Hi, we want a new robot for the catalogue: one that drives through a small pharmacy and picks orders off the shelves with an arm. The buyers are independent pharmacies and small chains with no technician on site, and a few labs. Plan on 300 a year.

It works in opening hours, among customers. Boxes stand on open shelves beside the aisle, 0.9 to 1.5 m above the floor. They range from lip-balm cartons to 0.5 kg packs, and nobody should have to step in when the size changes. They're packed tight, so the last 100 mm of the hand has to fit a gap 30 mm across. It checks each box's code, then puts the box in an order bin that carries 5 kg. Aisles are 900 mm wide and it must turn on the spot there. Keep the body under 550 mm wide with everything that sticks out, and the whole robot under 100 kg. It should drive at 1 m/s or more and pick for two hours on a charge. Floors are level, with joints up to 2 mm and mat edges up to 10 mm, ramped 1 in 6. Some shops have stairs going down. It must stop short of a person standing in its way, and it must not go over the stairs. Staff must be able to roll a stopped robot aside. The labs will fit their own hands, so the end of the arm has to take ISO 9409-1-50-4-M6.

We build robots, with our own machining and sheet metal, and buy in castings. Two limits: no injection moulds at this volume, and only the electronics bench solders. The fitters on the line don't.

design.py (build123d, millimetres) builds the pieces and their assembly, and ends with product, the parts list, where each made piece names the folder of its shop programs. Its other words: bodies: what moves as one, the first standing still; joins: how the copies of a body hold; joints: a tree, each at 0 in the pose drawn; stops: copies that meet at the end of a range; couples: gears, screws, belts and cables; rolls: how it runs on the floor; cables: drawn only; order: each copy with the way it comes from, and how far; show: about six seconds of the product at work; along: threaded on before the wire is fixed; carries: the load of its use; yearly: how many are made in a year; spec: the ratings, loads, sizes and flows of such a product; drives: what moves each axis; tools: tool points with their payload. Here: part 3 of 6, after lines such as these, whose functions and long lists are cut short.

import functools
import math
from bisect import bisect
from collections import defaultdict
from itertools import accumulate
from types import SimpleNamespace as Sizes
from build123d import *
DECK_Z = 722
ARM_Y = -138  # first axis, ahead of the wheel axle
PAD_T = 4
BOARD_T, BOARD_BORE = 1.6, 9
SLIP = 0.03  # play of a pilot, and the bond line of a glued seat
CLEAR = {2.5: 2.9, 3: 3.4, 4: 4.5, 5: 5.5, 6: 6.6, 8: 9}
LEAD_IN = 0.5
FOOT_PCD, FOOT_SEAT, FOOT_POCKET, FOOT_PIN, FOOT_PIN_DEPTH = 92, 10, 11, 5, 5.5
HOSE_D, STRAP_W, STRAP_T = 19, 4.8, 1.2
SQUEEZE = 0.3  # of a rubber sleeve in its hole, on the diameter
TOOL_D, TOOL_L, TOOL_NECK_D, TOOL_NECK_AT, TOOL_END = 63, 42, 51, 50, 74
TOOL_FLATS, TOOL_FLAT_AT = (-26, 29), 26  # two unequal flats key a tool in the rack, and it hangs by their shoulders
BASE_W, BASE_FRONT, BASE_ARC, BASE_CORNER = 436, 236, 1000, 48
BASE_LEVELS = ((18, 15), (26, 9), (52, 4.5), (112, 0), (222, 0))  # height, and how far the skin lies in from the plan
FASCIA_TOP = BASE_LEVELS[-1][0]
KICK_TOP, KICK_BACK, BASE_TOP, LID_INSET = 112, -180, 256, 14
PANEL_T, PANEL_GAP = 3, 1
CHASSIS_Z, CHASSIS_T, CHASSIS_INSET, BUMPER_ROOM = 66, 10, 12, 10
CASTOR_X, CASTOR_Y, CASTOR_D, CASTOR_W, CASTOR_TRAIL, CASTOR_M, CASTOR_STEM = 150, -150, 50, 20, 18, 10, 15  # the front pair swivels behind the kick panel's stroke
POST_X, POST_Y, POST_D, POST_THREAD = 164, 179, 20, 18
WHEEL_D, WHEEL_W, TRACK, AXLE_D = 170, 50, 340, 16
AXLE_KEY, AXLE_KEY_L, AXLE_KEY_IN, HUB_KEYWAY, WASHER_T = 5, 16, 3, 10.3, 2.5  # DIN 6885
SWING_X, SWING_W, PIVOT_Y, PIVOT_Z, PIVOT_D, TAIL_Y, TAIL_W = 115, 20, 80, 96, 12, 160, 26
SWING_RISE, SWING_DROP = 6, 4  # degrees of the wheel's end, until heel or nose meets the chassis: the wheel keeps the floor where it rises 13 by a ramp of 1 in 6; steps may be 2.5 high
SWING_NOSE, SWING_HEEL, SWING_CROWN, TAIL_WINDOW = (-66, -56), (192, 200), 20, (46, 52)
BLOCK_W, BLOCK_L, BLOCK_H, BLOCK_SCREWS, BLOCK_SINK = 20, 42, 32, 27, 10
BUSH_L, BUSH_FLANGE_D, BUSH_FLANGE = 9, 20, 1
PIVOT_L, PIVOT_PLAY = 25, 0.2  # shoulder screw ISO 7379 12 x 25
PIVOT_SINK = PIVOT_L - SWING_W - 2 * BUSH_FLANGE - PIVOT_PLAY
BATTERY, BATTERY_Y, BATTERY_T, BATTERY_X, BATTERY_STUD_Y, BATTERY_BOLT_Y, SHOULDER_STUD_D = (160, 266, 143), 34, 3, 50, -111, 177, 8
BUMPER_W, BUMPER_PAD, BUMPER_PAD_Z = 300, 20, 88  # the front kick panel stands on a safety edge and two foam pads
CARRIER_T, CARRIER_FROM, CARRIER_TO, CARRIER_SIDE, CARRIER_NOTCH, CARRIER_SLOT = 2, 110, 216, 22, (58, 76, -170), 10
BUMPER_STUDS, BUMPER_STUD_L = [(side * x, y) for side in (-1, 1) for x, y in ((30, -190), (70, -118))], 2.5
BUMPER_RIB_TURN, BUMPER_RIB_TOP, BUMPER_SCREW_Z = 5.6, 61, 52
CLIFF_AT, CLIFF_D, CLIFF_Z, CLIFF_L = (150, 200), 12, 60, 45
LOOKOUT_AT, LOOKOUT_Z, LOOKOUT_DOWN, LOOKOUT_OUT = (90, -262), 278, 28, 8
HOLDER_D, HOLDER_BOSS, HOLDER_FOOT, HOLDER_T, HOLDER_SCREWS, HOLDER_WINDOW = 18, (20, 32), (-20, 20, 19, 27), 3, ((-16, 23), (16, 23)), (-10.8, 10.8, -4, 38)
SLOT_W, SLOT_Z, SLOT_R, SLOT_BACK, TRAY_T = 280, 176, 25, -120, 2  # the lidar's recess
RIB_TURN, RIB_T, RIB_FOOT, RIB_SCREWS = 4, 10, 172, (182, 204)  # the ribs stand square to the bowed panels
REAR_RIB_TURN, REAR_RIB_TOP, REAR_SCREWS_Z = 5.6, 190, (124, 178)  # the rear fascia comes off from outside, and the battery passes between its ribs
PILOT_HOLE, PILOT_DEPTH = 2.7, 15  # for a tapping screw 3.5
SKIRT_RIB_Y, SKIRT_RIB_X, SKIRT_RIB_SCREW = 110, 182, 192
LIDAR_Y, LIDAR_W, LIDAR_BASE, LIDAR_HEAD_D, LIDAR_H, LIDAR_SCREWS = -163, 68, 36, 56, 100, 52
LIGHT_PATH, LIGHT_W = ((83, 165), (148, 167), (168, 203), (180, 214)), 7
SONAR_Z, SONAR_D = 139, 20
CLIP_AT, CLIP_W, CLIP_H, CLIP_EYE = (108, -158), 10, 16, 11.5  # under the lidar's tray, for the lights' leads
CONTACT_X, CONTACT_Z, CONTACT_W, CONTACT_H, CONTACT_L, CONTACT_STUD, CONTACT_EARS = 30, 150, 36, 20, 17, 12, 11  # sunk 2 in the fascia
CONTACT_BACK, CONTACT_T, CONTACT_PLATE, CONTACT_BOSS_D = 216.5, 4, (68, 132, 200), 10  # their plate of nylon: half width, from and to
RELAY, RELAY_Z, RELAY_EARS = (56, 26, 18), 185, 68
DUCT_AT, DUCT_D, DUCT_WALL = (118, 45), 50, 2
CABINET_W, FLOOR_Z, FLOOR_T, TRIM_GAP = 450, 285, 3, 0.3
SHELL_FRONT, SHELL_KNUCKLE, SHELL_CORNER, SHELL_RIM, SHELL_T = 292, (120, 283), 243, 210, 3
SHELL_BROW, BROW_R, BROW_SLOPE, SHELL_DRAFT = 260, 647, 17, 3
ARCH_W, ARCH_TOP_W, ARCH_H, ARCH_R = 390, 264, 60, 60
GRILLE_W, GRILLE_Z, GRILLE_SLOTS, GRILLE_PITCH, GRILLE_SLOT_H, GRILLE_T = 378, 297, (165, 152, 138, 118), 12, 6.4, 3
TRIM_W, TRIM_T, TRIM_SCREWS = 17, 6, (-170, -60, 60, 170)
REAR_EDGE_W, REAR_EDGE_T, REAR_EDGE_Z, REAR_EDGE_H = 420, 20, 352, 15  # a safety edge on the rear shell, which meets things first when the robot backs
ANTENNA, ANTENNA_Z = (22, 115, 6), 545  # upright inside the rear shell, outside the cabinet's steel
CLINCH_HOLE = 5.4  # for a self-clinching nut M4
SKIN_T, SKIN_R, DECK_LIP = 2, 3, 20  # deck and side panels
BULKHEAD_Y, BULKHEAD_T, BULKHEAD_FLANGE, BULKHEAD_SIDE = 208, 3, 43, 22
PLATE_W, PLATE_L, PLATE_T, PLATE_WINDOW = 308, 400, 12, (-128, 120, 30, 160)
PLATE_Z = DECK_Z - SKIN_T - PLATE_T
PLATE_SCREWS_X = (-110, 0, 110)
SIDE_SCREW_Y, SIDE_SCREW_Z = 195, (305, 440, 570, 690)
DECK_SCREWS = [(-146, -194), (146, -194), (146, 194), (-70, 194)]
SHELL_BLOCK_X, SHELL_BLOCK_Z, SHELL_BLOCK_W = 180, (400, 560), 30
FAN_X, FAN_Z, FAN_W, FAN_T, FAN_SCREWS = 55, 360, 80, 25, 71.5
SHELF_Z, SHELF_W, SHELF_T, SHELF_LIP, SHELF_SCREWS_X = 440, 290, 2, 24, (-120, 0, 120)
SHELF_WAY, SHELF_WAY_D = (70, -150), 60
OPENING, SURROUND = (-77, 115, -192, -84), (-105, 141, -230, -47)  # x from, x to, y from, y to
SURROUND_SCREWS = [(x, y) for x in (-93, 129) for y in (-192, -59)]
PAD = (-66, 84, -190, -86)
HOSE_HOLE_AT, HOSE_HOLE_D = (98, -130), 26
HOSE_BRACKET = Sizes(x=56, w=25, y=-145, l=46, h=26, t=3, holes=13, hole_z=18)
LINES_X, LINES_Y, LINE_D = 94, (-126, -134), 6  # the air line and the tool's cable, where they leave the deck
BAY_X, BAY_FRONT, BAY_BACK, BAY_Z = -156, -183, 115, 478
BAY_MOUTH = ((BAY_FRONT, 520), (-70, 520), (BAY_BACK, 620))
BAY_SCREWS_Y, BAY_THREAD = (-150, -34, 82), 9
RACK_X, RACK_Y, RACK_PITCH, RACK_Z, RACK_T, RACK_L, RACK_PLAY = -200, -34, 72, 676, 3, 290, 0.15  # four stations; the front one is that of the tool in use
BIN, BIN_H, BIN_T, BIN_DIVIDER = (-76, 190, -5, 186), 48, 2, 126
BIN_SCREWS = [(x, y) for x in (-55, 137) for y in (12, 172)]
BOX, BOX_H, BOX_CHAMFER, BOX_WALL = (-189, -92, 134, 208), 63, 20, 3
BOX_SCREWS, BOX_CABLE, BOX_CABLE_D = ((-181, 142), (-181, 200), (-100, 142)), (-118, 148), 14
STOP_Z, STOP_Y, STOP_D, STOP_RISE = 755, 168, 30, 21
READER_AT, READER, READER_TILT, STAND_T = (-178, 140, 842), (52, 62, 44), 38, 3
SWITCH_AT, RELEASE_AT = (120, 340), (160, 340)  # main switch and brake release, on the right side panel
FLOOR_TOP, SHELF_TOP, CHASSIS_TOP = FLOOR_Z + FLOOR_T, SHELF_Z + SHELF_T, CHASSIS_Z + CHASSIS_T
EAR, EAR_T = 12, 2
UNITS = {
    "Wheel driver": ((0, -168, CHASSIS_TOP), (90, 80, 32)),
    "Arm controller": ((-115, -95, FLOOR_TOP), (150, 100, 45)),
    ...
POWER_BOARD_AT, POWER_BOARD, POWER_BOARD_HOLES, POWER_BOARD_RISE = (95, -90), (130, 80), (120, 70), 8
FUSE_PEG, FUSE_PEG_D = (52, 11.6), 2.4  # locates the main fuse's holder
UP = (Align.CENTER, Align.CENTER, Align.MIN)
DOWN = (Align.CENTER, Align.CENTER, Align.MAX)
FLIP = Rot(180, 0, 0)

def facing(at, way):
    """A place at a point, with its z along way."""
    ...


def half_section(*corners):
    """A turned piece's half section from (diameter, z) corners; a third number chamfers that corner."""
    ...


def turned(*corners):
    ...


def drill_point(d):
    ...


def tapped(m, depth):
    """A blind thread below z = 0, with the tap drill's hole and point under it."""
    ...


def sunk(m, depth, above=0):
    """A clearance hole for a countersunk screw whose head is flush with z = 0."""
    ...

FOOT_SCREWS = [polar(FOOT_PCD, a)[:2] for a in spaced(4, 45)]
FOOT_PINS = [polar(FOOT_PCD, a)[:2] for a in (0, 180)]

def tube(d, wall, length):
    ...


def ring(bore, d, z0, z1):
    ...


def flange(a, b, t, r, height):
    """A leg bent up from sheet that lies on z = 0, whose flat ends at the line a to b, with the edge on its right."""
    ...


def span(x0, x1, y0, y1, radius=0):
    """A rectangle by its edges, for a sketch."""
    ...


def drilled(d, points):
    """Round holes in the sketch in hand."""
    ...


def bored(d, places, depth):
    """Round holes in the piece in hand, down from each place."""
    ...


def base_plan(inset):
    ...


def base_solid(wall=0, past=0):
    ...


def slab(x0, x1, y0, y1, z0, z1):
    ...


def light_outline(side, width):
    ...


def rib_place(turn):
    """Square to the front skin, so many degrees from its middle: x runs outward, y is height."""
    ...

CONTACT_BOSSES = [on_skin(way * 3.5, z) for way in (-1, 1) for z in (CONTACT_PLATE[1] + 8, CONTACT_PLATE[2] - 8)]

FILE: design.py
def make_light_guide(side):
    with BuildPart() as flange_part:
        extrude(Plane.XZ * light_outline(side, LIGHT_W + 4), amount=BASE_FRONT, dir=(0, -1, 0))
        add(base_solid(PANEL_T + 0.05), mode=Mode.INTERSECT)
    with BuildPart() as guide:
        extrude(Plane.XZ * light_outline(side, LIGHT_W), amount=BASE_FRONT, dir=(0, -1, 0))
        add(base_solid(-0.5), mode=Mode.INTERSECT)
        add(flange_part.part)
        add(base_solid(PANEL_T + 3), mode=Mode.SUBTRACT)
    return guide.part


def light_module_place(side):
    x, z = LIGHT_PATH[0][0] + 20, LIGHT_PATH[0][1] + 0.6
    r, turn = BASE_ARC - PANEL_T - 3.1, math.asin(side * x / BASE_ARC)
    return Plane((r * math.sin(turn), BASE_ARC - BASE_FRONT - r * math.cos(turn), z), x_dir=(math.cos(turn), math.sin(turn), 0), z_dir=(-math.sin(turn), math.cos(turn), 0)).location


def make_light_module():
    with BuildPart() as module:
        Box(20, 8, 4, align=UP)
    return module.part


def make_sonar():
    return turned((0, 0), (SONAR_D, 0, 0.8), (SONAR_D, PANEL_T + 0.6), (SONAR_D + 6, PANEL_T + 0.6), (SONAR_D + 6, PANEL_T + 3), (SONAR_D - 4, PANEL_T + 3), (SONAR_D - 4, 20), (0, 20))


LID_Z = FASCIA_TOP + PANEL_GAP / 2
LID_SCREWS = [(a * SKIRT_RIB_SCREW, b * SKIRT_RIB_Y) for a in (-1, 1) for b in (-1, 1)]
POSTS = [(a * POST_X, b * POST_Y) for a in (-1, 1) for b in (-1, 1)]


def lid_solid(wall=0, past=0):
    slope = LID_INSET / (BASE_TOP - LID_Z)
    side = wall * math.hypot(1, slope)
    with BuildPart() as solid:
        loft([Pos(0, 0, LID_Z - past) * base_plan(side - slope * past), Pos(0, 0, BASE_TOP - wall) * base_plan(LID_INSET - slope * wall + side)], ruled=True)
        fillet(solid.edges().group_by(Axis.Z)[-1], 8 - wall)
    return solid.part


def lid_notch():
    return span(-SLOT_W / 2, SLOT_W / 2, -BASE_FRONT - 40, SLOT_BACK, 12)


def make_base_lid():
    with BuildPart() as lid:
        add(lid_solid())
        add(lid_solid(PANEL_T, 2), mode=Mode.SUBTRACT)
        extrude(lid_notch(), amount=BASE_TOP + 1, mode=Mode.SUBTRACT)
        bored(POST_D + 2, [(x, y, BASE_TOP) for x, y in POSTS], 10)
        bored(DUCT_D + 0.3, [(*DUCT_AT, BASE_TOP)], 10)
        bored(4, [(x, y, BASE_TOP) for x, y in LID_SCREWS], 10)
    return lid.part


RIB_TOP = SLOT_Z - TRAY_T
RIBS, REAR_RIBS = [rib_place(way * RIB_TURN) for way in (-1, 1)], [Rot(0, 0, 180) * rib_place(way * REAR_RIB_TURN) for way in (-1, 1)]
RIB_FEET, REAR_RIB_FEET = [[tuple((rib * Pos(at, 0, RIB_T / 2)).position)[:2] for rib in ribs for at in RIB_SCREWS] for ribs in (RIBS, REAR_RIBS)]
RIB_EDGE = BASE_FRONT - PANEL_T - 0.05
RIB_PILOTS = [facing((at, z, RIB_T / 2), (0, way, 0)) for at in RIB_SCREWS for z, way in ((CHASSIS_TOP, -1), (RIB_TOP, 1))]
REAR_RIB_PILOTS = RIB_PILOTS[::2] + [facing((RIB_EDGE, z, RIB_T / 2), (1, 0, 0)) for z in REAR_SCREWS_Z]
SKIRT_RIB_PILOTS = [facing((SKIRT_RIB_SCREW, z, RIB_T / 2), (0, way, 0)) for z, way in ((CHASSIS_TOP, -1), (BASE_TOP - PANEL_T, 1))]


def pilot_holes(places):
    """Drilled holes for tapping screws in the piece in hand."""
    with Locations(*places):
        add(turned((0, 0), (PILOT_HOLE, 0), (PILOT_HOLE, -PILOT_DEPTH), (0, -PILOT_DEPTH - drill_point(PILOT_HOLE))), mode=Mode.SUBTRACT)


def rib_slope(edge, z):
    """A rib's edge at a height where the skin slopes in."""
    (z0, inset), (z1, _) = BASE_LEVELS[2:4]
    return edge - inset * (z1 - z) / (z1 - z0), z


def rib(foot, skin, upper, pilots, room=0):
    """A rib that stands on the chassis and backs a panel: x runs outward, y is height. room: for the bumper to move in."""
    edge = skin - PANEL_T - 0.05
    step_out = [(edge - room, KICK_TOP + 1), (edge, KICK_TOP + 1)] if room else []
    with BuildPart() as part:
        with BuildSketch():
            Polygon((foot, CHASSIS_TOP), rib_slope(edge - room, CHASSIS_TOP), (edge - room, KICK_TOP), *step_out, *[(edge - back, z) for back, z in upper], (foot, upper[-1][1]), align=None)
        extrude(amount=RIB_T)
        pilot_holes(pilots)
    return part.part


def make_panel_rib():
    return rib(RIB_FOOT, BASE_FRONT, [(0, RIB_TOP)], RIB_PILOTS, BUMPER_ROOM)


def make_rear_rib():
    return rib(RIB_FOOT, BASE_FRONT, [(0, REAR_RIB_TOP)], REAR_RIB_PILOTS)


def make_bumper_pad():
    low, high = BUMPER_PAD_Z, BUMPER_PAD_Z + BUMPER_PAD
    with BuildPart() as pad:
        with BuildSketch():
            Polygon(rib_slope(RIB_EDGE - BUMPER_ROOM, low), rib_slope(RIB_EDGE, low), rib_slope(RIB_EDGE, high), rib_slope(RIB_EDGE - BUMPER_ROOM, high), align=None)
        extrude(amount=RIB_T)
    return pad.part


BUMPER_RIBS = [rib_place(way * BUMPER_RIB_TURN) for way in (-1, 1)]
BUMPER_RIB_FACES = [BUMPER_RIBS[0] * Pos(0, 0, RIB_T), BUMPER_RIBS[1] * Pos(0, 2 * BUMPER_SCREW_Z) * FLIP]  # their outer sides, z outward
BUMPER_SCREWS = [face * Pos(at, BUMPER_SCREW_Z, CARRIER_T) for face in BUMPER_RIB_FACES for at in RIB_SCREWS]
CARRIER_AT = Pos(0, 0, CHASSIS_Z - BUMPER_STUD_L + CARRIER_T) * Rot(0, 180, 0)


def make_bumper_rib():
    (low, inset), (knee, _) = BASE_LEVELS[1:3]
    with BuildPart() as part:
        with BuildSketch():
            Polygon((RIB_FOOT, BUMPER_RIB_TOP), (RIB_FOOT, BUMPER_RIB_TOP - 18), (RIB_EDGE - inset - 12, low), (RIB_EDGE - inset - 0.15 * PANEL_T, low),
                    rib_slope(RIB_EDGE, knee), rib_slope(RIB_EDGE, BUMPER_RIB_TOP), align=None)
            drilled(PILOT_HOLE, [(at, BUMPER_SCREW_Z) for at in RIB_SCREWS])
        extrude(amount=RIB_T)
    return part.part


def make_bumper_carrier():  # it lies upside down
    t, (x0, x1, notch) = CARRIER_T, CARRIER_NOTCH
    (xa, ya, _), (xb, yb, _) = [(BUMPER_RIB_FACES[1] * Pos(at, 0, -t)).position for at in (CARRIER_FROM, CARRIER_TO)]
    with BuildPart() as carrier:
        with BuildSketch():
            Polygon((xb, yb), (xa, ya), (-xa, ya), (-xb, yb), align=None)
            for side in (-1, 1):  # round the heads of the screws under the panel ribs
                add(span(*sorted((side * x0, side * x1)), -BASE_FRONT, notch, 4), mode=Mode.SUBTRACT)
            with Locations(*[(x, y - BUMPER_ROOM / 2 - (CARRIER_SLOT - SHOULDER_STUD_D) / 2) for x, y in BUMPER_STUDS]):
                SlotCenterToCenter(BUMPER_ROOM, CARRIER_SLOT, rotation=90, mode=Mode.SUBTRACT)
        extrude(amount=t)
        add([flange((xb, yb), (xa, ya), t, t, CARRIER_SIDE), flange((-xa, ya), (-xb, yb), t, t, CARRIER_SIDE)])
        bored(4, [CARRIER_AT.inverse() * p for p in BUMPER_SCREWS], t)
    return carrier.part


def make_safety_edge():  # its hollow section and its contact strips are left out
    with BuildPart() as edge:
        add(base_solid(PANEL_T + 0.05) & slab(-BUMPER_W / 2, BUMPER_W / 2, -BASE_FRONT, KICK_BACK, CHASSIS_Z + 0.5, CHASSIS_TOP - 0.5))
        extrude(Pos(0, 0, CHASSIS_Z) * chassis_plan(), amount=CHASSIS_T, mode=Mode.SUBTRACT)
    return edge.part


def make_cliff_sensor():
    return turned((0, 0.5), (CLIFF_D - 3, 0.5), (CLIFF_D - 3, 0), (CLIFF_D, 0, 0.5), (CLIFF_D, CLIFF_L - 7), (CLIFF_D - 2, CLIFF_L - 7), (CLIFF_D - 2, CLIFF_L, 1), (0, CLIFF_L))


def make_skirt_rib():
    return rib(SKIRT_RIB_X, BASE_W / 2, [(0, LID_Z - 3), (LID_INSET + 3, BASE_TOP - PANEL_T)], SKIRT_RIB_PILOTS)


CLIPS = [(side * CLIP_AT[0], CLIP_AT[1]) for side in (-1, 1)]
LIDAR_HOLES = [(a * LIDAR_SCREWS / 2, LIDAR_Y + b * LIDAR_SCREWS / 2) for a in (-1, 1) for b in (-1, 1)]


def make_lidar_tray():
    t, x, back, front, high = TRAY_T, SLOT_W / 2 - SLOT_R, SLOT_BACK - TRAY_T, 14 - BASE_FRONT, BASE_TOP - PANEL_T - 0.5 - RIB_TOP
    with BuildPart() as tray:
        with BuildSketch():
            with BuildLine():
                Polyline((1 - x, front), (-x, front), (-x, back), (x, back), (x, front), (x - 1, front))
                ThreePointArc((x - 1, front), (0, PANEL_T + 0.5 - BASE_FRONT), (1 - x, front))
            make_face()
            drilled(CLEAR[3], LIDAR_HOLES + CLIPS)
            drilled(4, RIB_FEET)
            drilled(12, [(0, LIDAR_Y)])
        extrude(amount=t, dir=(0, 0, 1))
        add([flange((x, front), (x, back), t, SLOT_R, high), flange((-x, back), (-x, front), t, SLOT_R, high), flange((x - 1, back), (1 - x, back), t, t, high)])
        with BuildSketch(Plane.XZ.offset(-SLOT_BACK)):  # the rear wall widens to close the round corners
            Polygon((1 - x, 3 * t), (x - 1, 3 * t), (SLOT_W / 2, SLOT_R - 6), (SLOT_W / 2, high), (-SLOT_W / 2, high), (-SLOT_W / 2, SLOT_R - 6), align=None)
        extrude(amount=-t)
        with BuildSketch(Plane.YZ):  # the sides follow the lid's slope
            Polygon((front, LID_Z - 2 - RIB_TOP), (front + LID_INSET + 4, high), (front, high), align=None)
        extrude(amount=SLOT_W, both=True, mode=Mode.SUBTRACT)
    return tray.part


def make_lead_clip():
    with BuildPart() as clip:
        extrude(span(-CLIP_W / 2, CLIP_W / 2, -CLIP_W / 2, CLIP_W / 2, 2), amount=-CLIP_H)
        bored(3, [Pos()], 7)
        bored(5, [facing((0, CLIP_W / 2, -CLIP_EYE), (0, 1, 0))], CLIP_W)
    return clip.part


CONTACT_INNER = CONTACT_BACK - CONTACT_T
CONTACT_STUDS = [facing((x, CONTACT_INNER, CONTACT_Z), (0, -1, 0)) for x in (-CONTACT_X, CONTACT_X)]
CONTACT_SCREWS = [Pos(dx, 0) * stud for stud in CONTACT_STUDS for dx in (-CONTACT_EARS, CONTACT_EARS)]
RELAY_SCREWS = [facing((way * RELAY_EARS / 2, CONTACT_INNER, RELAY_Z), (0, -1, 0)) for way in (-1, 1)]


def make_contact_bracket():  # it insulates the contacts from each other and from the chassis
    x, z0, z1 = CONTACT_PLATE
    bosses = [Rot(0, 0, 180) * p * Pos(0, 0, -PANEL_T - 0.05) for p in CONTACT_BOSSES]
    with BuildPart() as bracket:
        extrude(Plane.XZ.offset(-CONTACT_BACK) * span(-x, x, z0, z1, 4), amount=CONTACT_T)
        with Locations(*bosses):
            Cylinder(CONTACT_BOSS_D / 2, RIB_EDGE - CONTACT_BACK, align=DOWN)
        with Locations(*RELAY_SCREWS):
            Cylinder(CONTACT_BOSS_D / 2, PILOT_DEPTH + 2, align=DOWN)
        add(slab(-1.5, 1.5, CONTACT_INNER - CONTACT_STUD, CONTACT_BACK + CONTACT_STUD, z0, CONTACT_Z + CONTACT_H))  # barrier between the poles
        bored(CLEAR[4], CONTACT_SCREWS, CONTACT_T)
        bored(9, CONTACT_STUDS, CONTACT_T)
        pilot_holes(bosses + RELAY_SCREWS)
    return bracket.part


def make_charge_contact():  # its fixing threads are in its insulating base, and its terminal stands out behind
    with BuildPart() as contact:
        extrude(span(-CONTACT_W / 2, CONTACT_W / 2, -CONTACT_H / 2, CONTACT_H / 2, 4), amount=CONTACT_L)
        Cylinder(2.5, CONTACT_STUD, align=DOWN)
        bored(4, [Pos(x, 0, 0) * FLIP for x in (-CONTACT_EARS, CONTACT_EARS)], 9)
    return contact.part


def make_charge_relay():
    with BuildPart() as relay:
        with BuildSketch():
            RectangleRounded(RELAY_EARS + EAR, RELAY[1], 3)
            drilled(4, [(way * RELAY_EARS / 2, 0) for way in (-1, 1)])
        extrude(amount=EAR_T)
        Box(*RELAY, align=UP)
    return relay.part


def ear_holes(name):
    """Where the screws of a piece of equipment go."""
    (x, y, _), (length, width, _) = UNITS[name]
    across = (-width / 2 + 10, width / 2 - 10) if width >= 80 else (0,)
    return [(x + way * (length + EAR) / 2, y + dy) for way in (-1, 1) for dy in across]


def unit_holes(z):
    return [p for name, (at, _) in UNITS.items() if at[2] == z for p in ear_holes(name)]


CASTORS = [(side * CASTOR_X, CASTOR_Y) for side in (-1, 1)]
CLIFFS = [(side * CLIFF_AT[0], CLIFF_AT[1]) for side in (-1, 1)]
BLOCK_X, SWING_MIDDLE = SWING_X - 1 - BLOCK_W / 2, SWING_X + SWING_W / 2
BLOCK_BOLTS = [(a * BLOCK_X, PIVOT_Y + b * BLOCK_SCREWS / 2) for a in (-1, 1) for b in (-1, 1)]
BATTERY_STUDS, BATTERY_BOLTS = [[(side * BATTERY_X, y) for side in (-1, 1)] for y in (BATTERY_STUD_Y, BATTERY_BOLT_Y)]
COVER_FEET = [*RIB_FEET, *LID_SCREWS]
POST_SEATS = [Pos(x, y) * FLIP for x, y in POSTS]


def chassis_plan():
    with BuildSketch() as plan:
        add(base_plan(CHASSIS_INSET))
        add(Pos(0, BUMPER_ROOM) * base_plan(CHASSIS_INSET), mode=Mode.INTERSECT)
    return plan.sketch


def chassis_blank():
    with BuildPart() as plate:
        with BuildSketch():
            add(chassis_plan())
            for side in (-1, 1):
                add(span(*sorted((side * (SWING_X + SWING_W + 2), side * BASE_W)), -WHEEL_D / 2 - 7, WHEEL_D / 2 + 7, 8), mode=Mode.SUBTRACT)
                add(span(*sorted((side * (SWING_X - 18), side * BASE_W)), -50, 50, 8), mode=Mode.SUBTRACT)
                with Locations((side * SWING_MIDDLE, TAIL_Y)):
                    RectangleRounded(*TAIL_WINDOW, 8, mode=Mode.SUBTRACT)
            drilled(CASTOR_M, CASTORS)  # M10
            drilled(6, BATTERY_STUDS + BATTERY_BOLTS + BLOCK_BOLTS + BUMPER_STUDS)  # M6
            drilled(CLIFF_D + 0.5, CLIFFS)
            drilled(4, unit_holes(CHASSIS_TOP))  # M4
            drilled(CLEAR[4], COVER_FEET + REAR_RIB_FEET)
        extrude(amount=CHASSIS_T)
    return plate.part


def make_chassis_plate():
    with BuildPart() as plate:
        add(chassis_blank())
        with Locations(*POST_SEATS):  # flush, over the front castors
            add(sunk(6, CHASSIS_T), mode=Mode.SUBTRACT)
    return plate.part


def post_blank():
    return turned((0, 0), (POST_D, 0, LEAD_IN), (POST_D, FLOOR_Z - CHASSIS_TOP, LEAD_IN), (0, FLOOR_Z - CHASSIS_TOP))


def make_post():
    with BuildPart() as post:
        add(post_blank())
        with Locations(FLIP, Pos(0, 0, FLOOR_Z - CHASSIS_TOP)):
            add(tapped(6, POST_THREAD), mode=Mode.SUBTRACT)
    return post.part


def stop_face(ys, angle):
    """Two corners of the swing arm that lie on the chassis when it has turned by that angle."""
    return [tuple((Pos(PIVOT_Y, PIVOT_Z) * Rot(0, 0, -angle) * Pos(y - PIVOT_Y, CHASSIS_TOP - PIVOT_Z)).position)[:2] for y in ys]


def swing_outline():
    """The swing arm from the side: x along the robot, y up."""
    axle, under, over, leg = WHEEL_D / 2, PIVOT_Z - 5, PIVOT_Z + 15, (TAIL_Y - TAIL_W / 2, TAIL_Y + TAIL_W / 2)
    nose, heel = stop_face(SWING_NOSE, SWING_DROP), stop_face(SWING_HEEL, -SWING_RISE)
    with BuildSketch() as outline:
        Polygon(*nose, (-38, nose[1][1]), (-14, axle - 17), (14, axle - 17), (42, PIVOT_Z - 13), (PIVOT_Y + 12, PIVOT_Z - 13), (leg[0], under), (leg[0], CHASSIS_Z), (leg[1], CHASSIS_Z), (leg[1], under),
                *heel, (heel[1][0], PIVOT_Z + 5), (leg[1], over), (PIVOT_Y - 20, over), (-16, axle + SWING_CROWN), (nose[0][0], nose[0][1] + 12), align=None)
        fillet(outline.vertices().filter_by(lambda v: SWING_NOSE[1] + 5 < v.X < leg[0] - 1), 12)
        fillet(outline.vertices().filter_by(lambda v: abs(v.Y - under) < 0.01 and v.X > leg[0] - 1), 5)
    return outline.sketch


TAIL_THREAD = facing((TAIL_Y, CHASSIS_Z, SWING_W / 2), (0, -1, 0))


def swing_blank():
    with BuildPart() as blank:
        with BuildSketch():
            add(swing_outline())
            drilled(PIVOT_D + 2, [(PIVOT_Y, PIVOT_Z)])
            drilled(AXLE_D + SLIP, [(0, WHEEL_D / 2)])
        extrude(amount=SWING_W)
    return blank.part


def make_swing_arm():
    with BuildPart() as arm:
        add(swing_blank())
        with Locations((0, WHEEL_D / 2)):
            Box(HUB_KEYWAY, AXLE_KEY, SWING_W, align=(Align.MIN, Align.CENTER, Align.MIN), mode=Mode.SUBTRACT)
        with Locations(TAIL_THREAD):
            add(tapped(CASTOR_M, CASTOR_STEM + 2), mode=Mode.SUBTRACT)
    return arm.part


BLOCK_PIVOT = facing((BLOCK_W / 2, 0, PIVOT_Z - CHASSIS_TOP), (1, 0, 0))


def make_pivot_block():
    with BuildPart() as block:
        Box(BLOCK_W, BLOCK_L, BLOCK_H, align=UP)
        with Locations(*[(0, y, BLOCK_H) for y in (-BLOCK_SCREWS / 2, BLOCK_SCREWS / 2)]):
            CounterBoreHole(CLEAR[6] / 2, 5.5, BLOCK_SINK)
        bored(10, [BLOCK_PIVOT], BLOCK_W)  # M10
        bored(PIVOT_D, [BLOCK_PIVOT], PIVOT_SINK)  # the screw's shoulder stands in here
    return block.part


def shoulder_screw(d, length, m, thread, head, high):
    with BuildPart() as screw:
        revolve(half_section((0, -length - thread), (m, -length - thread, 0.6), (m, -length), (d - 0.04, -length), (d - 0.04, 0), (head, 0), (head, high, 0.6), (0, high)), Axis.Z)
        with BuildSketch(Plane.XY.offset(high)):
            RegularPolygon(d / 4, 6, major_radius=False)
        extrude(amount=-high / 2, mode=Mode.SUBTRACT)
    return screw.part


def make_pivot_screw():
    return shoulder_screw(PIVOT_D, PIVOT_L, 10, 16, 18, 9)


def make_shoulder_stud(length):
    with BuildPart() as stud:
        revolve(half_section((0, -9), (6, -9, 0.6), (6, 0), (SHOULDER_STUD_D, 0), (SHOULDER_STUD_D, length + 0.1), (13, length + 0.1, 0.5), (13, length + 3.2, 0.5), (0, length + 3.2)), Axis.Z)
        with Locations((0, 0, length + 3.2)):
            Box(1.6, 13, 1.5, align=DOWN, mode=Mode.SUBTRACT)
    return stud.part


def make_pivot_bush():  # rolled from strip, and sold oversize for its bore
    d, lead = PIVOT_D + 2 * BUSH_FLANGE, 0.6
    with BuildPart() as bush:
        with Locations((0, 0, BUSH_FLANGE - BUSH_L)):
            Cylinder(d / 2, BUSH_L, align=UP)
        chamfer(bush.edges().filter_by(GeomType.CIRCLE).sort_by(Axis.Z)[0], lead, lead * math.tan(math.radians(20)), reference=bush.faces().filter_by(GeomType.CYLINDER)[0])
        Cylinder(BUSH_FLANGE_D / 2, BUSH_FLANGE, align=UP)
        Cylinder(PIVOT_D / 2, 3 * BUSH_L, mode=Mode.SUBTRACT)
        fillet(bush.edges().filter_by(GeomType.CIRCLE).group_by(Axis.Z)[-1].sort_by(SortBy.RADIUS)[0], 0.9 * BUSH_FLANGE)
        with Locations((0, -BUSH_FLANGE_D / 2, 0)):  # the strip's joint
            Box(0.1 + 0.008 * d, BUSH_FLANGE_D, 3 * BUSH_L, mode=Mode.SUBTRACT)
    return bush.part


AXLE_KEY_AT = Plane((AXLE_D / 2 - AXLE_KEY_IN, 0, -SWING_W / 2), x_dir=(0, 0, 1), z_dir=(1, 0, 0))


def make_hub_motor_stator():  # z runs outward from the swing arm's outer face
    inner = TRACK / 2 - WHEEL_W / 2 - SWING_X - SWING_W
    with BuildPart() as stator:
        revolve(half_section((6, -SWING_W - 11), (12, -SWING_W - 11, 0.6), (12, 0.5 - SWING_W), (AXLE_D, 0.5 - SWING_W, LEAD_IN), (AXLE_D, 0), (25, 0), (25, inner + 9), (120, inner + 9),
                             (120, inner + WHEEL_W - 11), (20, inner + WHEEL_W - 11), (20, inner + WHEEL_W - 4), (0, inner + WHEEL_W - 4), (0, -20), (6, -20)), Axis.Z)
        with BuildSketch(AXLE_KEY_AT):
            SlotOverall(AXLE_KEY_L, AXLE_KEY)
        extrude(amount=AXLE_KEY, mode=Mode.SUBTRACT)
    return stator.part


def make_hub_motor_wheel():
    z0 = TRACK / 2 - WHEEL_W / 2 - SWING_X - SWING_W
    z1 = z0 + WHEEL_W
    with BuildPart() as wheel:
        revolve(half_section((25.1, z0), (130, z0), (134, z0 + 2), (WHEEL_D, z0 + 2, 5), (WHEEL_D, z1 - 2, 5), (134, z1 - 2), (130, z1), (0, z1), (0, z1 - 3.8), (20.1, z1 - 3.8), (20.1, z1 - 10.8),
                             (121, z1 - 10.8), (121, z0 + 8.8), (25.1, z0 + 8.8)), Axis.Z)
    return wheel.part


def make_castor_plate():  # the top race, with its stem
    with BuildPart() as plate:
        with BuildSketch():
            RegularPolygon(8.5, 6, major_radius=False)
        extrude(amount=-3)
        revolve(half_section((0, CASTOR_STEM), (CASTOR_M, CASTOR_STEM, 0.8), (CASTOR_M, -3), (29, -3), (37, -5.6), (8, -5.6), (8, -12.2), (11.6, -12.2), (7, -14), (0, -14)), Axis.Z)
    return plate.part


CASTOR_AXLE = Pos(-CASTOR_TRAIL, 0, CASTOR_D / 2 - CHASSIS_Z) * Rot(90, 0, 0)


def make_castor_fork():
    with BuildPart() as fork:
        with BuildSketch(Plane.XZ):
            Polygon((-20, -10), (-CASTOR_TRAIL - 8, -42), (-CASTOR_TRAIL - 4, -49), (-CASTOR_TRAIL + 5, -48), (20, -17), (20, -10), align=None)
        extrude(amount=14.5, both=True)
        with Locations((0, 0, -12)):
            Box(80, 25, 60, align=DOWN, mode=Mode.SUBTRACT)
        revolve(half_section((0, -10), (40, -10), (37, -5.8), (0, -5.8)), Axis.Z)
        Cylinder(4.1, 30, mode=Mode.SUBTRACT)
        with Locations(CASTOR_AXLE):
            Cylinder(3, 36)
    return fork.part


def make_castor_wheel():
    half = CASTOR_W / 2
    return turned((6.2, -12.3), (15, -12.3), (15, -5), (34, -5), (36, -half), (CASTOR_D, -half, 3), (CASTOR_D, half, 3), (36, half), (34, 5), (15, 5), (15, 12.3), (6.2, 12.3))


def make_battery():
    front, rear = BATTERY_STUD_Y - BATTERY_Y - 10, BATTERY_BOLT_Y - BATTERY_Y + 10
    with BuildPart() as pack:
        Box(*BATTERY, align=UP)
        fillet(pack.edges().filter_by(Axis.Z), 6)
        with BuildSketch():
            add(span(-BATTERY_X - 15, BATTERY_X + 15, front, rear, 5))
            drilled(CLEAR[6], [(x, y - BATTERY_Y) for x, y in BATTERY_BOLTS])
            with Locations(*[(x, front) for x, _ in BATTERY_STUDS]):
                SlotCenterToCenter(20, SHOULDER_STUD_D + 0.5, rotation=90, mode=Mode.SUBTRACT)
        extrude(amount=BATTERY_T)
    return pack.part


def make_lidar_base():
    with BuildPart() as base:
        extrude(span(-LIDAR_W / 2, LIDAR_W / 2, -LIDAR_W / 2, LIDAR_W / 2, 5), amount=LIDAR_BASE)
        chamfer(base.edges().group_by(Axis.Z)[-1], 3)
        bored(3, [Pos(x, y - LIDAR_Y, 0) * FLIP for x, y in LIDAR_HOLES], 7)
    return base.part


def make_lidar_head():
    return turned((0, LIDAR_BASE), (LIDAR_HEAD_D + 4, LIDAR_BASE), (LIDAR_HEAD_D + 4, LIDAR_H - 32), (LIDAR_HEAD_D - 6, LIDAR_H - 30), (LIDAR_HEAD_D, LIDAR_H, 2), (0, LIDAR_H))


DUCT_Z = BASE_TOP - 8
DUCT_L = FLOOR_Z - 1 - DUCT_Z


def make_cable_duct():
    return tube(DUCT_D, DUCT_WALL, DUCT_L)


# ================================================================ cabinet
def shell_plan(inset, rim=SHELL_RIM):
    """The front shell from above: a bowed middle, two facets and drafted returns."""
    (kx, ky), half, lean = SHELL_KNUCKLE, CABINET_W / 2, math.tan(math.radians(SHELL_DRAFT))
    corner, back = half - lean * (SHELL_CORNER - SHELL_RIM), half + lean * (SHELL_RIM - 150)
    with BuildSketch() as plan:
        with BuildLine():
            Polyline((-kx, -ky), (-corner, -SHELL_CORNER), (-back, -150), (back, -150), (corner, -SHELL_CORNER), (kx, -ky))
            ThreePointArc((kx, -ky), (0, -SHELL_FRONT), (-kx, -ky))
        make_face()
        fillet(plan.vertices().filter_by(lambda v: abs(v.Y + ky) < 0.1), 150)
        fillet(plan.vertices().filter_by(lambda v: abs(v.Y + SHELL_CORNER) < 0.1), 8 if inset < 7 else inset + 2)
        if inset:
            offset(amount=-inset)
        add(span(-CABINET_W, CABINET_W, -rim, 0), mode=Mode.SUBTRACT)
    return plan.sketch


@functools.cache
def shell_solid(wall=0, rim=SHELL_RIM, bottom=FLOOR_Z):
    """The shell's outer body, or with a wall the room inside it."""
    slope, lean = math.tan(math.radians(BROW_SLOPE)), math.tan(math.radians(SHELL_DRAFT))
    centre, r = BROW_R - SHELL_BROW, BROW_R - wall * math.hypot(1, slope)
    with BuildPart() as brow:  # the cone that slopes the top of the front back
        with Locations((0, centre, DECK_Z + 20)):
            Cone(r + slope * (DECK_Z - 200), r - slope * 20, DECK_Z - 180, align=DOWN, rotation=(0, 0, 90))
    with BuildPart() as solid:
        extrude(Pos(0, 0, bottom) * shell_plan(wall, rim), amount=DECK_Z + 10 - bottom, dir=(0, 0, 1))
        add(brow.part, mode=Mode.INTERSECT)
        top = Plane((0, -SHELL_RIM, DECK_Z - wall), z_dir=(0, -lean, 1))
        split(bisect_by=top, keep=Keep.BOTTOM)
        fillet([e for e in solid.edges() if abs(top.to_local_coords(e @ 0.5).Z) < 0.01 and e.center().Y < -rim - 0.1], 7 - wall)
    return solid.part


def arch():
    """The opening for the grille, seen from the front."""
    run = (ARCH_W - ARCH_TOP_W) / 2 / ARCH_H
    with BuildSketch() as opening:
        Polygon((-ARCH_W / 2 - 20 * run, FLOOR_Z - 20), (ARCH_W / 2 + 20 * run, FLOOR_Z - 20), (ARCH_TOP_W / 2, FLOOR_Z + ARCH_H), (-ARCH_TOP_W / 2, FLOOR_Z + ARCH_H), align=None)
        fillet(opening.vertices().group_by(Axis.Y)[-1], ARCH_R)
    return opening.sketch


def make_shell():
    with BuildPart() as shell:
        add(shell_solid(bottom=FLOOR_Z + TRIM_GAP))
        add(shell_solid(SHELL_T, SHELL_RIM - 5, FLOOR_Z - 5), mode=Mode.SUBTRACT)
        extrude(Plane.XZ * arch(), amount=SHELL_FRONT + 1, dir=(0, -1, 0), mode=Mode.SUBTRACT)
    return shell.part


def grille_slots():
    return [span(x0, x1, z - GRILLE_SLOT_H / 2, z + GRILLE_SLOT_H / 2, GRILLE_SLOT_H / 2 - 0.1) for k, reach in enumerate(GRILLE_SLOTS)
            for z in [GRILLE_Z + k * GRILLE_PITCH] for x0, x1 in ((-reach, -58), (-54, 54), (58, reach))]


def make_grille():
    with BuildPart() as grille:
        extrude(Pos(0, 0, FLOOR_TOP + 0.3) * (shell_plan(SHELL_T + 0.05) - shell_plan(SHELL_T + GRILLE_T, SHELL_RIM - 1)), amount=ARCH_H + 5, dir=(0, 0, 1))
        with BuildSketch(Plane.XZ):
            Rectangle(GRILLE_W, 2 * DECK_Z)
            add(grille_slots(), mode=Mode.SUBTRACT)
        extrude(amount=SHELL_FRONT + 1, mode=Mode.INTERSECT)
    return grille.part


def make_antenna():
    with BuildPart() as antenna:
        with BuildSketch():
            RectangleRounded(*ANTENNA[:2], 5)
        extrude(amount=ANTENNA[2])
    return antenna.part


def make_rear_safety_edge():  # its hollow section and its contact strips are left out
    with BuildPart() as edge:
        with BuildSketch(Plane.XY.offset(REAR_EDGE_Z)):
            add(shell_plan(-REAR_EDGE_T))
            add(shell_plan(-0.05, SHELL_RIM - 1), mode=Mode.SUBTRACT)
            Rectangle(REAR_EDGE_W, 2 * CABINET_W, mode=Mode.INTERSECT)
        extrude(amount=REAR_EDGE_H, dir=(0, 0, 1))
    return edge.part


LOOKOUTS = [Pos(side * LOOKOUT_AT[0], LOOKOUT_AT[1]) * Rot(0, 0, side * LOOKOUT_OUT) for side in (-1, 1)]
LOOKOUT_AXIS = Pos(0, 0, LOOKOUT_Z) * Rot(LOOKOUT_DOWN - 90, 0, 0)


def make_sensor_holder():
    with BuildPart() as holder:
        extrude(Pos(0, 0, FLOOR_TOP) * span(*HOLDER_FOOT, 3), amount=HOLDER_T)
        add(LOOKOUT_AXIS * ring(0, HOLDER_D, *HOLDER_BOSS))
        bored(CLIFF_D + 0.3, [LOOKOUT_AXIS * Pos(0, 0, CLIFF_L)], CLIFF_L)
        bored(CLEAR[3], on_top(HOLDER_SCREWS, FLOOR_TOP + HOLDER_T), HOLDER_T)
    return holder.part


def on_plan(x, inset):
    """The point at x that lies so far inside the shell's front."""
    hits = shell_plan(inset).faces()[0].outer_wire().intersect(Edge.make_line((x, -SHELL_FRONT - 1), (x, -SHELL_RIM - 1)))
    return x, round(hits.vertices()[0].Y, 1)


TRIM_HOLES = [on_plan(x, 11) for x in TRIM_SCREWS]


def make_trim():
    with BuildPart() as trim:
        with BuildSketch():
            add(shell_plan(0, SHELL_CORNER - 15))
            add(shell_plan(TRIM_W), mode=Mode.SUBTRACT)
            drilled(CLEAR[4], TRIM_HOLES)
        extrude(amount=TRIM_T, dir=(0, 0, 1))
    return trim.part


POWER_BOARD_SCREWS = [(POWER_BOARD_AT[0] + a * POWER_BOARD_HOLES[0] / 2, POWER_BOARD_AT[1] + b * POWER_BOARD_HOLES[1] / 2) for a in (-1, 1) for b in (-1, 1)]
INNER_W = CABINET_W - 2 * SKIN_T
FLOOR_BOLTS = [(x, b * POST_Y) for x in (-60, 60) for b in (-1, 1)]
TRIM_NUTS = [(x, b * y) for x, y in TRIM_HOLES for b in (-1, 1)]

def make_cabinet_floor():
    with BuildPart() as floor:
        with BuildSketch():
            end = shell_plan(SHELL_T + 0.6)
            add([end, Rot(0, 0, 180) * end])
            Rectangle(end.bounding_box().size.X, 2 * SHELL_RIM)
            drilled(CLEAR[6], POSTS)
            drilled(DUCT_D - 2 * DUCT_WALL, [DUCT_AT])
            drilled(CLINCH_HOLE, FLOOR_BOLTS + unit_holes(FLOOR_TOP) + TRIM_NUTS)
            drilled(3, POWER_BOARD_SCREWS)  # M3
            with Locations(*LOOKOUTS):
                add(span(*HOLDER_WINDOW, 3), mode=Mode.SUBTRACT)
                drilled(3, HOLDER_SCREWS)  # M3
        extrude(amount=FLOOR_T, dir=(0, 0, 1))
    return floor.part


SHELL_BLOCKS = [(x, z) for x in (-SHELL_BLOCK_X, SHELL_BLOCK_X) for z in SHELL_BLOCK_Z]
FAN_HOLES = [(x + a * FAN_SCREWS / 2, FAN_Z + a * FAN_SCREWS / 2) for x in (-FAN_X, FAN_X) for a in (-1, 1)]
SHELF_HOLES = [(x, SHELF_Z + 15) for x in SHELF_SCREWS_X]
BULKHEAD_NUTS = [facing((side * (INNER_W / 2 - BULKHEAD_T), z, BULKHEAD_Y - SIDE_SCREW_Y), (-side, 0, 0)) for side in (-1, 1) for z in SIDE_SCREW_Z]
SHELF_NUTS = [facing((x, way * (BULKHEAD_Y - BULKHEAD_T - SHELF_T), z - SHELF_Z), (0, -way, 0)) for x, z in SHELF_HOLES for way in (-1, 1)]


def make_bulkhead():  # lies on its outer face, y is height above the floor
    t, bend, half = BULKHEAD_T, 2 * BULKHEAD_T, INNER_W / 2
    x, y0, y1, leg = half - bend, FLOOR_TOP + bend, PLATE_Z - bend, BULKHEAD_Y - POST_Y
    with BuildPart() as bulkhead:
        with BuildSketch():
            add(span(-x, x, y0, y1))
            add(span(-165, 165, SHELF_Z + 45, PLATE_Z - 45, 20), mode=Mode.SUBTRACT)
            drilled(FAN_W - 4, [(-FAN_X, FAN_Z), (FAN_X, FAN_Z)])
            drilled(CLINCH_HOLE, FAN_HOLES)
            drilled(CLEAR[4], SHELL_BLOCKS + SHELF_HOLES)
            for end, edge in ((POST_X + 20, y0), (PLATE_W / 2 - 4, y1)):  # bend reliefs
                for side in (-1, 1):
                    add(span(*sorted((side * end, side * (end + 4))), edge - 3, edge + 3, 1.9), mode=Mode.SUBTRACT)
        extrude(amount=t)
        add(flange((-POST_X - 20, y0), (POST_X + 20, y0), t, t, BULKHEAD_FLANGE))
        add(flange((PLATE_W / 2 - 4, y1), (4 - PLATE_W / 2, y1), t, t, BULKHEAD_FLANGE))
        add([flange((x, y0), (x, y1), t, t, BULKHEAD_SIDE), flange((-x, y1), (-x, y0), t, t, BULKHEAD_SIDE)])
        for m, bolts in ((6, POSTS), (4, FLOOR_BOLTS)):
            bored(CLEAR[m], [facing((px, FLOOR_TOP, leg), (0, -1, 0)) for px, py in bolts if py > 0], t)
        bored(CLEAR[6], [facing((px, PLATE_Z, leg), (0, 1, 0)) for px in PLATE_SCREWS_X], t)
        bored(CLINCH_HOLE, BULKHEAD_NUTS, t)
    return bulkhead.part


SHELL_BLOCK_PILOT = facing((SHELL_BLOCK_X, -BULKHEAD_Y, RIB_T / 2), (0, 1, 0))


def make_shell_block():
    with BuildPart() as block:
        with BuildSketch():
            add(shell_plan(SHELL_T + 0.05, BULKHEAD_Y))
            add(span(SHELL_BLOCK_X - SHELL_BLOCK_W / 2, SHELL_BLOCK_X + SHELL_BLOCK_W / 2, -SHELL_FRONT, 0), mode=Mode.INTERSECT)
        extrude(amount=RIB_T, dir=(0, 0, 1))
        pilot_holes([SHELL_BLOCK_PILOT])
    return block.part


def make_shelf():
    t, end, half = SHELF_T, BULKHEAD_Y - BULKHEAD_T, SHELF_W / 2
    with BuildPart() as shelf:
        with BuildSketch():
            Rectangle(SHELF_W, 2 * (end - 2 * t))
            drilled(CLINCH_HOLE, unit_holes(SHELF_TOP))
            drilled(SHELF_WAY_D, [SHELF_WAY])
        extrude(amount=t)
        add([flange((-half, 2 * t - end), (half, 2 * t - end), t, t, SHELF_LIP), flange((half, end - 2 * t), (-half, end - 2 * t), t, t, SHELF_LIP)])
        bored(CLINCH_HOLE, SHELF_NUTS, t)
    return shelf.part


FOOT_BOLTS = [(x, ARM_Y + y) for x, y in FOOT_SCREWS]
FOOT_DOWELS = [(x, ARM_Y + y) for x, y in FOOT_PINS]
PLATE_BOLTS = [(x, b * POST_Y) for x in PLATE_SCREWS_X for b in (-1, 1)]
BRACKET_SCREWS = [(HOSE_BRACKET.x + 7, HOSE_BRACKET.y + dy) for dy in (-14, 14)]
BAY_WALL = PLATE_W / 2
BAY_THREADS = [facing((-BAY_WALL, y, PLATE_T / 2), (-1, 0, 0)) for y in BAY_SCREWS_Y]


def make_arm_plate():
    with BuildPart() as plate:
        with BuildSketch():
            RectangleRounded(PLATE_W, PLATE_L, 4)
            add(span(*PLATE_WINDOW, 10), mode=Mode.SUBTRACT)
            drilled(40, [(0, ARM_Y)])
            drilled(HOSE_HOLE_D, [HOSE_HOLE_AT])
            drilled(6, FOOT_BOLTS + PLATE_BOLTS)  # M6
            drilled(FOOT_PIN, FOOT_DOWELS)
            drilled(4, DECK_SCREWS + BIN_SCREWS + BRACKET_SCREWS)  # M4
            drilled(3, SURROUND_SCREWS)  # M3
        extrude(amount=PLATE_T)
        with Locations(*BAY_THREADS):
            add(tapped(4, BAY_THREAD), mode=Mode.SUBTRACT)
    return plate.part


def grommet(hole, wall, length):
    bore, neck, lip = hole - 2 * wall, hole + 2 * SQUEEZE, hole + 4
    return turned((bore, -1.5), (lip, -1.5, 0.5), (lip, 0), (neck, 0), (neck, length), (bore, length))


def make_hose_grommet():
    return grommet(HOSE_HOLE_D, 3, PLATE_T)


def make_deck_grommet():
    return grommet(BOX_CABLE_D, 1.5, SKIN_T)


def make_arm_pad():
    with BuildPart() as pad:
        with BuildSketch():
            add(span(*PAD, 8))
            drilled(40, [(0, ARM_Y)])
            drilled(CLEAR[6], FOOT_BOLTS)
            drilled(FOOT_PIN + 0.5, FOOT_DOWELS)
            drilled(CLEAR[4], BRACKET_SCREWS)
        extrude(amount=PAD_T)
    return pad.part


def make_deck():  # lies on its top face, so y runs toward the front
    x, y = CABINET_W / 2 - SKIN_T - SKIN_R, SHELL_RIM - PANEL_GAP / 2
    over = lambda points: [(px, -py) for px, py in points]
    with BuildPart() as deck:
        with BuildSketch():
            Rectangle(2 * x, 2 * y)
            add(span(-CABINET_W, BAY_X, -BAY_BACK, -BAY_FRONT, 2), mode=Mode.SUBTRACT)
            add(span(*OPENING[:2], -OPENING[3], -OPENING[2], 6), mode=Mode.SUBTRACT)
            drilled(CLEAR[4], over([*BIN_SCREWS, *BOX_SCREWS, *DECK_SCREWS]))
            drilled(CLEAR[3], over(SURROUND_SCREWS))
            drilled(BOX_CABLE_D, over([BOX_CABLE]))
        extrude(amount=SKIN_T)
        for a, b in (((x, -y), (x, y)), ((-x, y), (-x, -BAY_FRONT)), ((-x, -BAY_BACK), (-x, -y))):
            add(flange(a, b, SKIN_T, SKIN_R, DECK_LIP))
    return deck.part


def make_surround():
    with BuildPart() as surround:
        with BuildSketch():
            add(span(*SURROUND, 14))
            add(span(*OPENING, 6), mode=Mode.SUBTRACT)
            drilled(CLEAR[3], SURROUND_SCREWS)
        extrude(amount=SKIN_T)
    return surround.part


SIDE_HOLES = [(y, z) for y in (-SIDE_SCREW_Y, SIDE_SCREW_Y) for z in SIDE_SCREW_Z]


def side_panel(cut):
    y = SHELL_RIM - PANEL_GAP / 2
    with BuildPart() as panel:
        with BuildSketch():
            add(span(-y, y, FLOOR_Z, DECK_Z - DECK_LIP - PANEL_GAP / 2, 1.5))
            add(cut, mode=Mode.SUBTRACT)
            drilled(CLEAR[4], SIDE_HOLES)
        extrude(amount=SKIN_T)
    return panel.part


def make_left_panel():
    with BuildSketch() as mouth:
        Polygon(*BAY_MOUTH, (BAY_BACK, DECK_Z), (BAY_FRONT, DECK_Z), align=None)
        fillet(mouth.vertices().filter_by(lambda v: v.Y < DECK_Z - 1), 22)
    return side_panel(mouth.sketch)


def make_right_panel():
    with BuildSketch() as hole:
        with Locations(SWITCH_AT):
            Circle(11.25)
        with Locations(RELEASE_AT):
            Circle(8.1)
    return side_panel(hole.sketch)


RACK_SCREWS = [(RACK_Y + dy, RACK_Z - 14) for dy in (-RACK_PITCH, RACK_PITCH)]


def make_bay_liner():  # lies on the back of its rear wall: x runs toward the front, y is height
    t, depth = SKIN_T, INNER_W / 2 - 0.3 - BAY_WALL
    x0, x1, y0, y1 = t - BAY_BACK, -BAY_FRONT - t, BAY_Z + 2 * t, DECK_Z - SKIN_T - 3
    with BuildPart() as liner:
        with BuildSketch():
            add(span(x0, x1, y0, y1 + 2.8))
            drilled(CLEAR[4], [(-y, PLATE_Z + PLATE_T / 2) for y in BAY_SCREWS_Y])
            drilled(CLEAR[4], [(-y, z) for y, z in RACK_SCREWS])
        extrude(amount=t)
        for a, b in (((x0, y0), (x1, y0)), ((x1, y0 + 1), (x1, y1)), ((x0, y1), (x0, y0 + 1))):
            add(flange(a, b, t, t, depth))
    return liner.part


RACK_TOOLS = [RACK_Y + (k - 1.5) * RACK_PITCH for k in range(4)]
RACK_NUTS = [facing((RACK_T, y - RACK_Y, RACK_Z + RACK_T - z), (1, 0, 0)) for y, z in RACK_SCREWS]


def make_tool_rack():  # lies on its top face, x from the bay's wall outward
    t, reach, half, r = RACK_T, BAY_X - RACK_X, RACK_L / 2, TOOL_D / 2 + RACK_PLAY
    with BuildSketch() as station:
        Circle(r)
        add(span(-r, r, TOOL_FLATS[0] - RACK_PLAY, TOOL_FLATS[1] + RACK_PLAY), mode=Mode.INTERSECT)
    with BuildPart() as rack:
        with BuildSketch():
            add(span(2 * t, reach + TOOL_D / 2 + 4, -half, half))
            with Locations(*[(reach, y - RACK_Y) for y in RACK_TOOLS]):
                add(station.sketch, mode=Mode.SUBTRACT)
        extrude(amount=t)
        add(flange((2 * t, half), (2 * t, -half), t, t, 26))
        bored(CLINCH_HOLE, RACK_NUTS, t)
    return rack.part


def make_bin():
    t, (x0, x1, y0, y1) = BIN_T, [v + 2 * BIN_T * way for v, way in zip(BIN, (1, -1, 1, -1))]
    with BuildPart() as tray:
        with BuildSketch():
            add(span(x0, x1, y0, y1))
            drilled(CLEAR[4], BIN_SCREWS)
        extrude(amount=t)
        for a, b in (((x0, y0), (x1, y0)), ((x1, y0), (x1, y1)), ((x1, y1), (x0, y1)), ((x0, y1), (x0, y0))):
            add(flange(a, b, t, t, BIN_H))
        bored(11, [facing((BIN[0] + 49, BIN[2], BIN_H - 12), (0, -1, 0))], t)
    return tray.part


def make_bin_divider():
    t, x0, y0, y1 = BIN_T, BIN_DIVIDER, BIN[2] + 3 * BIN_T, BIN[3] - 3 * BIN_T
    with BuildPart() as divider:
        with BuildSketch():
            add(span(x0, x0 + 22, y0, y1))
            drilled(CLEAR[4], BIN_SCREWS[2:])
        extrude(amount=t)
        add(flange((x0, y1), (x0, y0), t, t, BIN_H - t))
    return divider.part


def make_hose_bracket():
    b = HOSE_BRACKET
    x, y0, y1 = b.x + b.w - 2 * b.t, b.y - b.l / 2, b.y + b.l / 2
    with BuildPart() as bracket:
        with BuildSketch():
            add(span(b.x, x, y0, y1))
            drilled(CLEAR[4], BRACKET_SCREWS)
        extrude(amount=b.t)
        add(flange((x, y0), (x, y1), b.t, b.t, b.h))
        bored(6, [facing((b.x + b.w, b.y + dy, b.hole_z), (1, 0, 0)) for dy in (-b.holes, b.holes)], b.t)  # for cable ties
    return bracket.part


def make_hose_tie():
    """Through a hole in the bracket, round its edge and round both lines."""
    b, r = HOSE_BRACKET, LINE_D / 2
    back, edge, hole = b.x + b.w - b.t, b.y + b.l / 2, b.y + b.holes + 0.6
    with BuildPart() as tie:
        with BuildSketch(Plane.XY.offset(b.hole_z)):
            inside = Polygon((back, edge), (back, hole), (back + 2 * b.t, hole), (LINES_X - r, LINES_Y[1] - r), (LINES_X + r, LINES_Y[1] - r), (LINES_X + r, edge), align=None)
            offset(amount=STRAP_T)
            add(inside, mode=Mode.SUBTRACT)
        extrude(amount=1.8, both=True)
    return tie.part


READER_PLACE = Pos(*READER_AT) * Rot(0, -READER_TILT, 0) * Rot(-90, 0, 0)
READER_BACK = READER_AT[1] + READER[2]
READER_SCREWS = [READER_PLACE * Pos(0, dy, READER[2]) for dy in (-14, 14)]
STAND_SCREWS = [(x, READER_BACK + 15) for x in (-168, -140)]


def make_reader_box():
    x0, x1, y0, y1 = BOX
    with BuildPart() as box:
        for wall, mode in ((0, Mode.ADD), (BOX_WALL, Mode.SUBTRACT)):
            with BuildSketch(Plane.XZ.offset(-y1 + wall)):
                Polygon((x0 + wall, 0), (x1 - wall, 0), (x1 - wall, BOX_H - BOX_CHAMFER - 0.4 * wall), (x1 - BOX_CHAMFER - 0.4 * wall, BOX_H - wall), (x0 + wall, BOX_H - wall), align=None)
            extrude(amount=y1 - y0 - 2 * wall, mode=mode)
        with Locations(*[(x, y, 0) for x, y in BOX_SCREWS]):
            Box(12, 12, 16, align=UP)
        with Locations(*[(x, y, BOX_H - 1) for x, y in STAND_SCREWS]):
            Box(12, 14, 14, align=DOWN)
        bored(PILOT_HOLE, [Pos(x, y, 0) * FLIP for x, y in BOX_SCREWS] + [Pos(x, y, BOX_H) for x, y in STAND_SCREWS], 13)
        bored(16.3, [facing((x0, STOP_Y, STOP_Z - DECK_Z), (-1, 0, 0))], BOX_WALL)
        extrude(Pos(0, 0, BOX_H) * span(-156, -120, y0 + 12, y0 + 40, 6), amount=-BOX_WALL, mode=Mode.SUBTRACT)  # for the reader's leads
    return box.part


def make_reader_stand():  # lies on the face that the reader is screwed to: x toward the left, y is height
    t, foot = STAND_T, DECK_Z + BOX_H
    holes = [(-p.position.X, p.position.Z) for p in READER_SCREWS]
    with BuildPart() as stand:
        with BuildSketch() as plate:
            Polygon((130, foot + 2 * t), (192, foot + 2 * t), (196, READER_AT[2] + 18), (180, READER_AT[2] + 22), (158, READER_AT[2] - 14), (168, foot + 16), (130, foot + 12), align=None)
            fillet(plate.vertices().filter_by(lambda v: v.Y > foot + 2 * t + 1), 3)
            drilled(CLEAR[3], holes)
        extrude(amount=t)
        add(flange((130, foot + 2 * t), (192, foot + 2 * t), t, t, 23))
        bored(4, [facing((-x, foot, y - READER_BACK), (0, -1, 0)) for x, y in STAND_SCREWS], t)
    return stand.part


def make_reader_front():
    with BuildPart() as front:
        extrude(span(-READER[0] / 2, READER[0] / 2, -READER[1] / 2, READER[1] / 2, 7), amount=16)
        chamfer(front.edges().group_by(Axis.Z)[0], 3)
        with GridLocations(READER[0] - 13, READER[1] - 13, 2, 2):
            Cylinder(1.8, 1.2, align=UP, mode=Mode.SUBTRACT)
    return front.part


def make_reader_body():
    with BuildPart() as body:
        extrude(Pos(0, 0, 16) * span(-READER[0] / 2 - 1, READER[0] / 2 + 1, -READER[1] / 2 - 1, READER[1] / 2 + 1, 7), amount=READER[2] - 16)
        with Locations(*[facing((x, READER[1] / 2, 26), (0, 1, 0)) for x in (-10, 10)]):
            Cylinder(4.5, 11, align=UP)
        bored(3, [Pos(0, dy, READER[2]) for dy in (-14, 14)], 7)
    return body.part


def make_stop_head():
    return turned((0, 2), (12, 2), (12, 12), (STOP_D, 12), (STOP_D, STOP_RISE - 4), (STOP_D - 10, STOP_RISE - 1), (0, STOP_RISE))


def make_stop_body():
    return turned((0, -36), (15.6, -36), (15.6, -14), (16, -14), (16, 0), (22, 0), (22, 8, 1), (12.1, 8), (12.1, -2), (0, -2))


def make_release_button():
    return turned((0, -30), (15.6, -30), (15.6, -14), (16, -14), (16, 0), (22, 0), (22, 4, 1), (16, 4), (16, 2), (0, 2))


def make_main_switch():
    with BuildPart() as switch:
        revolve(half_section((0, -38), (21, -38), (21, -12), (22, -12), (22, 0), (32, 0), (32, 7, 1.5), (0, 7)), Axis.Z)
        with Locations((0, 0, 7)):
            Box(8, 30, 10, align=UP)
    return switch.part


def make_fan():
    with BuildPart() as fan:
        with BuildSketch():
            RectangleRounded(FAN_W, FAN_W, 4)
            Circle(FAN_W / 2 - 2, mode=Mode.SUBTRACT)
            Circle(16)
            with PolarLocations(27, 7):
                Rectangle(24, 2)
            with GridLocations(FAN_SCREWS, FAN_SCREWS, 2, 2):
                Circle(2.25, mode=Mode.SUBTRACT)
        extrude(amount=FAN_T)
    return fan.part


def make_unit(name, fins=0, drum=False):  # a piece of bought equipment, as its outline with fixing ears
    (x, y, _), (length, width, high) = UNITS[name]
    with BuildPart() as unit:
        with BuildSketch():
            RectangleRounded(length + 2 * EAR, width, 3)
            drilled(CLEAR[4], [(hx - x, hy - y) for hx, hy in ear_holes(name)])
        extrude(amount=EAR_T)
        if drum:
            Cylinder(width / 2 - 0.5, high, align=UP)
            with Locations((0, 0, EAR_T)):
                Box(length, width - 8, high * 0.6, align=UP)
        else:
            Box(length, width, high, align=UP)
        if fins:
            with Locations((0, 0, high)):
                with GridLocations((length - 20) / fins, 1, fins, 1):
                    Box(length / fins / 2, width - 24, 8, align=DOWN, mode=Mode.SUBTRACT)
    return unit.part


def make_power_board():
    with BuildPart() as board:
        with BuildSketch():
            RectangleRounded(*POWER_BOARD, 3)
            with GridLocations(*POWER_BOARD_HOLES, 2, 2):
                Circle(1.6, mode=Mode.SUBTRACT)
            with Locations(FUSE_PEG):
                Circle(FUSE_PEG_D / 2, mode=Mode.SUBTRACT)
        extrude(amount=BOARD_T)
    return board.part


def make_board_pillar():
    with BuildPart() as pillar:
        with BuildSketch():
            RegularPolygon(2.75, 6, major_radius=False)
        extrude(amount=POWER_BOARD_RISE)
        Cylinder(1.5, 5, align=DOWN)
        bored(3, [(0, 0, POWER_BOARD_RISE)], 6)
    return pillar.part


# ================================================================ layout: where each copy stands, what holds it, and when it goes in
PLACES, BODIES, JOINS, GROUPS = defaultdict(list), defaultdict(list, base=[]), [], []
JOINTS, COUPLES, DRIVES, STOPS, WHEELS = [], [], [], [], []
ABOVE, BELOW, FRONT, REAR, LEFT, RIGHT = (0, 0, 1), (0, 0, -1), (0, -1, 0), (0, 1, 0), (-1, 0, 0), (1, 0, 0)
HALF_TURN = Rot(0, 0, 180)


def xyz(v):
    return [round(c, 4) for c in Vector(v)]


def along(place, sign=1):
    return xyz(place.z_axis.direction * sign)


def put(piece, body, *places):
    """Stands copies of a piece on a body, and gives their names."""
    names = [f"{piece}-{len(PLACES[piece]) + k + 1}" for k in range(len(places))]
    PLACES[piece] += places
    BODIES[body] += names
    return names
